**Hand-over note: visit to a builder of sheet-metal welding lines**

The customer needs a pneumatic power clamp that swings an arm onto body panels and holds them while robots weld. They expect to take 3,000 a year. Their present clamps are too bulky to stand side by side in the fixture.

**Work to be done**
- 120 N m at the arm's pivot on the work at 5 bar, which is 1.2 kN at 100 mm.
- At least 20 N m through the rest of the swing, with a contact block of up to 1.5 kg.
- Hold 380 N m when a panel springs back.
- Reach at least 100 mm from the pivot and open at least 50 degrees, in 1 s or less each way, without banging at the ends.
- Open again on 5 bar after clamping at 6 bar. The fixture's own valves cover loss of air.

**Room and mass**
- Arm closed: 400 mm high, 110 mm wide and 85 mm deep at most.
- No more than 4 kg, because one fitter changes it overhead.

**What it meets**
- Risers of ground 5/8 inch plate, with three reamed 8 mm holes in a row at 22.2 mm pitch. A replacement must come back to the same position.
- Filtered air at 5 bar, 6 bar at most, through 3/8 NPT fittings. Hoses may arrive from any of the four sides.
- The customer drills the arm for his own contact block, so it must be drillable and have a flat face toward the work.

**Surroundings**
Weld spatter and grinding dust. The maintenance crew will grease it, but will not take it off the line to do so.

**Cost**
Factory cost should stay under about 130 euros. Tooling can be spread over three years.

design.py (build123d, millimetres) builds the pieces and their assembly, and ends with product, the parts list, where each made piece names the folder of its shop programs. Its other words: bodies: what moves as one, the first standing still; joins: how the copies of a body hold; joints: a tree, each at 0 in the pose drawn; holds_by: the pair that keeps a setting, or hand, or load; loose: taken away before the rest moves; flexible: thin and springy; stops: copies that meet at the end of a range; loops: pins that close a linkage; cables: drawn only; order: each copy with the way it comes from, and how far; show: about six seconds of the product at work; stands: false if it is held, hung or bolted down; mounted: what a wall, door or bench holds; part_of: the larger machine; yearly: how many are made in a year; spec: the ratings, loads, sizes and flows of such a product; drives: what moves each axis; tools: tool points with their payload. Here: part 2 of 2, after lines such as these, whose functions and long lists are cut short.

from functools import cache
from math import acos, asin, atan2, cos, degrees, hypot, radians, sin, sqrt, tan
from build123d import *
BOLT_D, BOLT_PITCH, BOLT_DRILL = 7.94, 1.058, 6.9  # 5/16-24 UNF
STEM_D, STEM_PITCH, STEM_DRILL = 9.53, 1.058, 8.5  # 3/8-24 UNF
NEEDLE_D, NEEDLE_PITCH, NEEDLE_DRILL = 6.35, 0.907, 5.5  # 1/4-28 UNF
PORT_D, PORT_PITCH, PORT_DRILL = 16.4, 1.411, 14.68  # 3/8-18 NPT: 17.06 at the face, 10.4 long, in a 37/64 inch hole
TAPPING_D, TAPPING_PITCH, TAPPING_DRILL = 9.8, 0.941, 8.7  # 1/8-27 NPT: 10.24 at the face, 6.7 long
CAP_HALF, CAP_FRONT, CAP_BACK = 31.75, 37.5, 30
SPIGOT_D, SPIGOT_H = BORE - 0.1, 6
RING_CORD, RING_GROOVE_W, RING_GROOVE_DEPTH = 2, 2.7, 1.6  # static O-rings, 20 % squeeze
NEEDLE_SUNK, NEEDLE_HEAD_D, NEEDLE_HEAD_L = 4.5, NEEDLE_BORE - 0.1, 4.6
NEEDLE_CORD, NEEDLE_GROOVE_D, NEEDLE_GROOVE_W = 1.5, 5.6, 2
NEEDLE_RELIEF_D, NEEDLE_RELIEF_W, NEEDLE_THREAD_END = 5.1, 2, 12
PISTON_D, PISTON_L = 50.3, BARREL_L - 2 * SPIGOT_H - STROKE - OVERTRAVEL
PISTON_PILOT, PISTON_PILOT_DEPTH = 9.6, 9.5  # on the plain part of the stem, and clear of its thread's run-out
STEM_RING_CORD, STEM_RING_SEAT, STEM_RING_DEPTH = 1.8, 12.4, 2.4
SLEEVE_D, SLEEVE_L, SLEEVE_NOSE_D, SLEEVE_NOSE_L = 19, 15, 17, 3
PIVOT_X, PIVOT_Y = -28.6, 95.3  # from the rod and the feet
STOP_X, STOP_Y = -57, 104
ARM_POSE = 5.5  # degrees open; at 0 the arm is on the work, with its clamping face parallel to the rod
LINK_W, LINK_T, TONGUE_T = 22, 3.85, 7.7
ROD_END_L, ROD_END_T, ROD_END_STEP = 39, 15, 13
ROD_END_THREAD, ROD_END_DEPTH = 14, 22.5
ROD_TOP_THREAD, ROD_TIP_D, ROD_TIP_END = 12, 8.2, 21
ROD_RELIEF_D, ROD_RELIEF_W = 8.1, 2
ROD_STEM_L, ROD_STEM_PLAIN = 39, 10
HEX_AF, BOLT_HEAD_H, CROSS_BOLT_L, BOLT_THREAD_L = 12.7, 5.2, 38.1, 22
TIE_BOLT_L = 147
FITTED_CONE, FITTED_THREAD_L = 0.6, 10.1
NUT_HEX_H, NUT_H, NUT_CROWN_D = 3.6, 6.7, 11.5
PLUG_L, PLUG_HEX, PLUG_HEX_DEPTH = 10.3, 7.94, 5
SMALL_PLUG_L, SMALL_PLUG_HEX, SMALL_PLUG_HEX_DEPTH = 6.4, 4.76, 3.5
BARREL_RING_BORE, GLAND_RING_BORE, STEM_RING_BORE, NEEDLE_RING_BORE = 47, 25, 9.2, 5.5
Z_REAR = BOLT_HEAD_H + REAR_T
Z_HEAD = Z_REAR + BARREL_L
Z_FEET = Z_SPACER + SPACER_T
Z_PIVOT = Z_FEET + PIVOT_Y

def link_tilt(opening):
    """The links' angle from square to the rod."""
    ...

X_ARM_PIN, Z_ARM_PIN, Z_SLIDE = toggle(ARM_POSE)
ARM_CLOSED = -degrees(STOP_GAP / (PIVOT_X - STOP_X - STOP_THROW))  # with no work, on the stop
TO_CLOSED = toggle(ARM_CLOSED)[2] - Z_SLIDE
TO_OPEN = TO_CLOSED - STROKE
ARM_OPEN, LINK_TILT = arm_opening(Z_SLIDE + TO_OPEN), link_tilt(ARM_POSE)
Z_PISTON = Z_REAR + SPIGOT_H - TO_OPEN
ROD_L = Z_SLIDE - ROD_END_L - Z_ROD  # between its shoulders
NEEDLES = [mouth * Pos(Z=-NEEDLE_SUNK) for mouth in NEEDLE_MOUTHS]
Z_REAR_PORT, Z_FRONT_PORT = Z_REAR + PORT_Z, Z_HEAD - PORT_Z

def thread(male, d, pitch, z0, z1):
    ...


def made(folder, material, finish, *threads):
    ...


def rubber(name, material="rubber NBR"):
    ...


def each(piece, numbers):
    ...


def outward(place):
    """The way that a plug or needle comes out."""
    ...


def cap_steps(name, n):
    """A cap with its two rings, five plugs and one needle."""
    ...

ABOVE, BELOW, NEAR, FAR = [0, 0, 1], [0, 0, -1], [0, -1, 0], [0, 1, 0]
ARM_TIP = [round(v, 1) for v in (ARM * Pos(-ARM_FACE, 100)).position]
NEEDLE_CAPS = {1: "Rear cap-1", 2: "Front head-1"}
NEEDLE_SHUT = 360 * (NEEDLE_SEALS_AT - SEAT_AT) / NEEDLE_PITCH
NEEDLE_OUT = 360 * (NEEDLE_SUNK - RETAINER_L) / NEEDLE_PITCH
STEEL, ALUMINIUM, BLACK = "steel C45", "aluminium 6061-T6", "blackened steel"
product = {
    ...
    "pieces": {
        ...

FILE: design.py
        "Body spacer": made("body_spacer", "free-cutting steel 11SMnPb30", BLACK),
        "Rod end": made("rod_end", STEEL, BLACK,
                        {"male": False, "d": STEM_D, "pitch": STEM_PITCH, "from": [0, -ROD_END_L, 0], "to": [0, ROD_END_THREAD - ROD_END_L, 0]}),
        "Piston rod": made("piston_rod", STEEL, "chrome", thread(True, STEM_D, STEM_PITCH, -ROD_STEM_L, -ROD_STEM_PLAIN),
                           thread(True, STEM_D, STEM_PITCH, ROD_L + ROD_TOP_THREAD, ROD_L + ROD_RELIEF_W)),
        "Piston": made("piston", ALUMINIUM, "aluminium", thread(False, STEM_D, STEM_PITCH, 0, PISTON_L - PISTON_PILOT_DEPTH)),
        "Front sleeve": made("front_sleeve", "free-cutting steel 11SMnPb30", "zinc steel"),
        "Rear sleeve": made("rear_sleeve", "free-cutting steel 11SMnPb30", "zinc steel", thread(False, STEM_D, STEM_PITCH, 0, SLEEVE_L)),
        "Barrel": made("barrel", ALUMINIUM, "#4a423e anodised aluminium"),
        "Rear cap": made("rear_cap", ALUMINIUM, "aluminium"),
        "Front head": made("front_head", ALUMINIUM, "aluminium"),
        "Gland": made("gland", "phosphor bronze", "bronze"),
        "Spacer plate": made("spacer_plate", "mild steel S235", BLACK),
        "Cushion needle": made("cushion_needle", "free-cutting steel 11SMnPb30", BLACK,
                               thread(True, NEEDLE_D, NEEDLE_PITCH, -NEEDLE_THREAD_END, -NEEDLE_HEAD_L - NEEDLE_RELIEF_W)),
        "Needle retainer": made("needle_retainer", "free-cutting steel 11SMnPb30", "zinc steel"),
        "Fitted bolt": made("fitted_bolt", "bolt steel 23MnB4", BLACK, thread(True, BOLT_D, BOLT_PITCH, FITTED_THREAD_L - CROSS_BOLT_L, -CROSS_BOLT_L)),
        "Tie bolt": made("tie_bolt", "bolt steel 23MnB4", BLACK, thread(True, BOLT_D, BOLT_PITCH, BOLT_THREAD_L - TIE_BOLT_L, -TIE_BOLT_L)),
        "Cross bolt": {"bought": "hex bolt 5/16-24 UNF x 1-1/2 grade 8", "material": "alloy steel 42CrMo4", "finish": BLACK,
                       "threads": [thread(True, BOLT_D, BOLT_PITCH, BOLT_THREAD_L - CROSS_BOLT_L, -CROSS_BOLT_L)]},
        "Lock nut": {"bought": "slotted all-metal lock nut 5/16-24 UNF, thin, yellow zinc", "material": STEEL, "finish": "#c8a850 zinc steel",
                     "threads": [thread(False, BOLT_D, BOLT_PITCH, 0, NUT_H)]},
        "Pipe plug": {"bought": "flush socket pipe plug 3/8 NPT with sealant", "material": STEEL, "finish": "dark steel",
                      "threads": [thread(True, PORT_D, PORT_PITCH, 0, -PLUG_L)]},
        "Small plug": {"bought": "flush socket pipe plug 1/8 NPT with sealant", "material": STEEL, "finish": "dark steel",
                       "threads": [thread(True, TAPPING_D, TAPPING_PITCH, 0, -SMALL_PLUG_L)]},
        "Locking pin": {"bought": "slotted spring pin ISO 8752 3 x 14", "material": "spring steel", "finish": BLACK},
        "Barrel O-ring": rubber(f"ORING {BARREL_RING_BORE}x{RING_CORD}"),
        "Gland O-ring": rubber(f"ORING {GLAND_RING_BORE}x{RING_CORD}"),
        "Piston O-ring": rubber(f"ORING {STEM_RING_BORE}x{STEM_RING_CORD}"),
        "Needle O-ring": rubber(f"ORING {NEEDLE_RING_BORE}x{NEEDLE_CORD}"),
        "Piston seal": rubber("NBR U-cup seal 1-11/16 x 2 x 5/32 inch"),
        "Rod seal": rubber("urethane U-cup seal 1/2 x 11/16 x 1/8 inch", "TPU"),
        "Wiper": rubber("urethane rod wiper, type D, for a 1/2 inch rod", "TPU"),
        "Cushion ring": rubber("NBR cushion lip ring 19 x 27 x 3.8"),
        "Wear band": {"bought": "split filled-PTFE wear band 2 x 1/4 x 1/16 inch", "material": "PTFE", "finish": "brown plastic", "flexible": True},
        "Shipping plug": {"bought": "flanged taper plug for 3/8 NPT", "material": "LDPE", "finish": "#f0481e plastic"},
        "Type label": {"bought": "self-adhesive film label 63 x 36", "material": "PET", "finish": "white plastic"},
        "Warning label": {"bought": "self-adhesive film label 76 x 32", "material": "PET", "finish": "white plastic"},
    },
    # The slide pin and the arm pin float in their bushes; each is listed with its bush's body
    "bodies": {
        "frame": ["Rear cap-1"],
        "piston": ["Piston-1", "Piston seal-1", "Piston seal-2", "Wear band-1", "Piston O-ring-1", "Front sleeve-1", "Rear sleeve-1",
                   "Piston rod-1", "Rod end-1", "Locking pin-1", "Pin bush-1", "Slide pin-1"],
        "front link": ["Link-1"],
        "back link": ["Link-2"],
        "arm": ["Arm-1", *each("Pin bush", (2, 3, 4)), "Arm pin-1"],
        "stop": ["Stop sleeve-1"],
        **{f"needle {k}": [f"Cushion needle-{k}", f"Needle O-ring-{k}"] for k in NEEDLE_CAPS},
        "shipping plug": ["Shipping plug-1"],
    },
    "joins": [["Pin bush-1", "Rod end-1", "press"], *[[bush, "Arm-1", "press"] for bush in each("Pin bush", (2, 3, 4))],
              ["Locking pin-1", "Rod end-1", "press"], *[[f"Needle retainer-{k}", name, "press"] for k, name in NEEDLE_CAPS.items()],
              ["Type label-1", "Barrel-1", "glue"], ["Warning label-1", "Barrel-1", "glue"]],
    "joints": [
        {"name": "piston", "type": "slide", "on": "frame", "moves": "piston", "at": [0, 0, Z_PISTON + PISTON_L / 2], "axis": ABOVE, "range": [TO_OPEN, TO_CLOSED]},
        {"name": "arm", "type": "hinge", "on": "frame", "moves": "arm", "at": [PIVOT_X, 0, Z_PIVOT], "axis": FAR, "range": [ARM_CLOSED - ARM_POSE, ARM_OPEN - ARM_POSE]},
        *[{"name": f"{side} link", "type": "hinge", "on": "piston", "moves": f"{side} link", "at": [0, y * (TONGUE_T + LINK_T) / 2, Z_SLIDE], "axis": FAR,
           "range": [link_tilt(ARM_CLOSED) - LINK_TILT, link_tilt(ARM_OPEN) - LINK_TILT]} for side, y in (("front", -1), ("back", 1))],
        # Settings: the eccentric stop turns only while its nut is slack; each cushion has one needle, captive behind its retainer.
        {"name": "stop", "type": "hinge", "on": "frame", "moves": "stop", "at": [STOP_X, 0, Z_FEET + STOP_Y], "axis": FAR,
         "holds_by": ["Stop sleeve-1", "Front plate-1"]},
        *[{"name": f"needle {k}", "type": "screw", "on": "frame", "moves": f"needle {k}", "at": list(NEEDLES[k - 1].position), "axis": outward(NEEDLES[k - 1]),
           "pitch": NEEDLE_PITCH, "range": [NEEDLE_SHUT, NEEDLE_OUT], "holds_by": [f"Needle O-ring-{k}", name]}
          for k, name in NEEDLE_CAPS.items()],
        {"name": "shipping plug", "type": "slide", "on": "frame", "moves": "shipping plug", "at": [0, -CAP_FRONT, Z_FRONT_PORT], "axis": NEAR,
         "range": [0, 25], "loose": True},
    ],
    "loops": [{"between": [f"{side} link", "arm"], "at": [X_ARM_PIN, y * (TONGUE_T + LINK_T) / 2, Z_ARM_PIN], "axis": FAR}
              for side, y in (("front", -1), ("back", 1))],
    # Work under the arm ends the closing stroke 0.2 degrees before the stop does. The links never pass centre: the clamp holds while it has air.
    "stops": [{"joint": "piston", "at": TO_CLOSED, "between": ["Arm-1", "Stop sleeve-1"]},
              {"joint": "piston", "at": TO_OPEN, "between": ["Piston-1", "Rear cap-1"]},
              *[{"joint": f"needle {k}", "at": NEEDLE_SHUT, "between": [f"Cushion needle-{k}", name]} for k, name in NEEDLE_CAPS.items()],
              *[{"joint": f"needle {k}", "at": NEEDLE_OUT, "between": [f"Cushion needle-{k}", f"Needle retainer-{k}"]} for k in NEEDLE_CAPS]],
    # Closing thrust of the 50.8 bore at 5 bar and at 6 bar; opening, the rod takes 6 % off. The fixture's throttles set the speed.
    "drives": [{"joint": "piston", "by": ["Barrel-1", "Piston-1"], "rated": 1010, "peak": 1215, "speed": 75}],
    "tools": [{"on": "Arm-1", "at": ARM_TIP, "payload_kg": 1.5}],  # the user's contact block, an estimate
    # Supply: air at 5 bar, 6 at most, from the fixture's four-way valve; the rear port closes the arm and the front port opens it.
    # The dump valve, the stop circuit and any pilot check valve that keeps a part held are the fixture's. The clamp has no electric part.
    "cables": [],
    # Lubricant: MoS2 paste in the toggle and cylinder grease on the seals. In service, paste is brushed into the tracks through the open top of the head,
    # and a needle nozzle fills the links' eyes and the arm's hub.
    "order": [
        # The head is built lying flat. A nest holds the front plate and backs the heads of its bolts, and all else drops on from one side.
        {"put": ["Front plate-1"]},  # its track filled with MoS2 paste
        {"put": [*each("Cross bolt", (1, 2, 3)), *each("Fitted bolt", (1, 2))], "from": NEAR, "travel": 45},
        {"put": [*each("Body spacer", (1, 2, 3)), "Pivot sleeve-1", "Stop sleeve-1"], "from": FAR, "travel": 35},
        {"put": ["Slide pin-1"], "from": FAR, "travel": 35},  # gripped by its upper flats, which clocks it; its pockets filled with paste
        {"put": ["Link-1"], "from": FAR, "travel": 30},  # paste in both eyes, grease holes toward the open top and slanting away from the nose, or the arm would cover them
        {"put": ["Arm pin-1"], "from": FAR, "travel": 25},
        {"group": "rod", "steps": [
            {"put": ["Rod end-1"]},
            {"put": ["Pin bush-1"], "from": NEAR, "travel": 15},
            {"put": ["Piston rod-1"], "from": BELOW, "travel": 30},  # 20 N m, with thread locker
            {"put": ["Locking pin-1"], "from": NEAR, "travel": 20}]},
        {"put": ["@rod"], "from": FAR, "travel": 35},
        {"group": "arm", "steps": [
            {"put": ["Arm-1"]},
            {"put": ["Pin bush-2", "Pin bush-3"], "from": NEAR, "travel": 15},
            {"put": ["Pin bush-4"], "from": FAR, "travel": 15}]},
        {"put": ["@arm"], "from": FAR, "travel": 35},  # the grooves of all four bushes packed with paste
        {"put": ["Link-2"], "from": FAR, "travel": 15},  # as the first link
        {"put": ["Back plate-1"], "from": FAR, "travel": 35},  # its track filled with paste; the fitted bolts lead it onto the flats
        {"put": each("Lock nut", range(1, 6)), "from": FAR, "travel": 15},  # snug now, and 24 N m after the tie bolts
        # The closed head then stands feet up in a second nest, and the cylinder is stacked down over the rod, each piece on the pilot of the last.
        {"put": ["Spacer plate-1"], "from": BELOW, "travel": 110},
        {"group": "gland", "steps": [
            {"put": ["Gland-1"]},
            {"put": ["Rod seal-1"], "from": ABOVE, "travel": 15},
            {"put": ["Wiper-1"], "from": ABOVE, "travel": 10},
            {"put": ["Gland O-ring-1"], "from": BELOW, "travel": 10}]},
        {"put": ["@gland"], "from": BELOW, "travel": 110},  # over a fitting cone on the rod's stem
        {"group": "front head", "steps": cap_steps("Front head-1", 2)},
        {"put": ["@front head"], "from": BELOW, "travel": 100},
        {"put": ["Front sleeve-1"], "from": BELOW, "travel": 60},
        {"put": ["Piston O-ring-1"], "from": BELOW, "travel": 45},
        {"group": "piston", "steps": [
            {"put": ["Piston-1"]},
            {"put": ["Wear band-1"], "from": BELOW, "travel": 35},
            {"put": ["Piston seal-1"], "from": BELOW, "travel": 30},
            {"put": ["Piston seal-2"], "from": ABOVE, "travel": 30}]},
        {"put": ["@piston"], "from": BELOW, "travel": 45},
        {"put": ["Rear sleeve-1"], "from": BELOW, "travel": 20},  # with thread locker, as the piston
        {"put": ["Barrel-1"], "from": BELOW, "travel": 80},
        {"put": ["Type label-1", "Warning label-1"], "from": NEAR, "travel": 45},
        {"group": "rear cap", "steps": [*cap_steps("Rear cap-1", 1), {"put": ["Small plug-5"], "from": BELOW, "travel": 15}]},
        {"put": ["@rear cap"], "from": BELOW, "travel": 20},
        {"put": each("Tie bolt", range(1, 5)), "from": BELOW, "travel": 150},  # 10 N m, crosswise, with thread locker
        # With the stop turned away and no work, air holds the piston on the front head. The stop is turned up by hand, only until the arm
        # has no shake, and its nut is tightened. The work is then shimmed to stand 0.4 mm proud of the empty arm at the tool point.
        {"put": ["Shipping plug-1"], "from": NEAR, "travel": 20},
    ],
    "show": [
        {"move": {"shipping plug": 25}, "seconds": 0.6},
        {"move": {"piston": TO_OPEN}, "seconds": 1},
        {"move": {"piston": TO_CLOSED}, "seconds": 1.4},
        {"move": {"piston": TO_OPEN}, "seconds": 1.2},
        {"move": {"piston": TO_CLOSED}, "seconds": 1.4},
        {"move": {"piston": 0}, "seconds": 0.5},
    ],
    "spec": {
        "grams": 3540,
        "size": [96, 72, 354],
        "mates": [["Rear cap-1", "3/8 NPT"], ["Front head-1", "3/8 NPT"]],
        # 1010 N, less 50 for the seals, gives 23 N m or more all through the swing. The rated 120 N m is the clamping torque, from the work
        # to the stop: 4.3 kN in the links and 121 N m at a friction of 0.10, and 140 N m at the paste's usual 0.08.
        # Of the 950 N of opening thrust at 5 bar, 330 N frees the links again, 390 N after closing at 6 bar, and 910 N under 380 N m.
        "work": [{"drive": "piston", "by": "fluid", "out": "arm", "travel": round(ARM_OPEN - ARM_CLOSED), "newtons": 20000, "rated": 1010},
                 {"drive": "piston", "by": "fluid", "out": "arm", "travel": round(-ARM_CLOSED, 1), "newtons": 120000, "rated": 1010}],
        # The 380 N m is what the closed toggle holds against the work.
        "loads": [{"in": "Barrel-1", "bar": 6}, {"joint": "arm", "newton_metres": 380}],
        "flows": [
            {"of": "air", "bar": 6, "in": [0, 2 - CAP_FRONT, Z_REAR_PORT], "out": [0, -15, Z_REAR + SPIGOT_H + 5], "open": {"piston": 0}, "bore": 8},
            {"of": "air", "bar": 6, "in": [0, 12 - CAP_FRONT, Z_FRONT_PORT], "out": [0, -15, Z_HEAD - SPIGOT_H - 5], "open": {"piston": -15}, "bore": 8},
            # With its sleeve in the cushion ring, each end breathes past its needle alone.
            *[{"of": "air", "bar": 6, "in": [0, -20, z], "out": [0, 12 - CAP_FRONT, port],
               "open": {"piston": at, needle: NEEDLE_OUT}, "shut": {"piston": at, needle: NEEDLE_SHUT}}
              for z, port, at, needle in ((Z_REAR + SPIGOT_H + 2, Z_REAR_PORT, TO_OPEN + 5, "needle 1"), (Z_HEAD - SPIGOT_H - 2, Z_FRONT_PORT, TO_CLOSED - 5, "needle 2"))],
        ],
    },
}
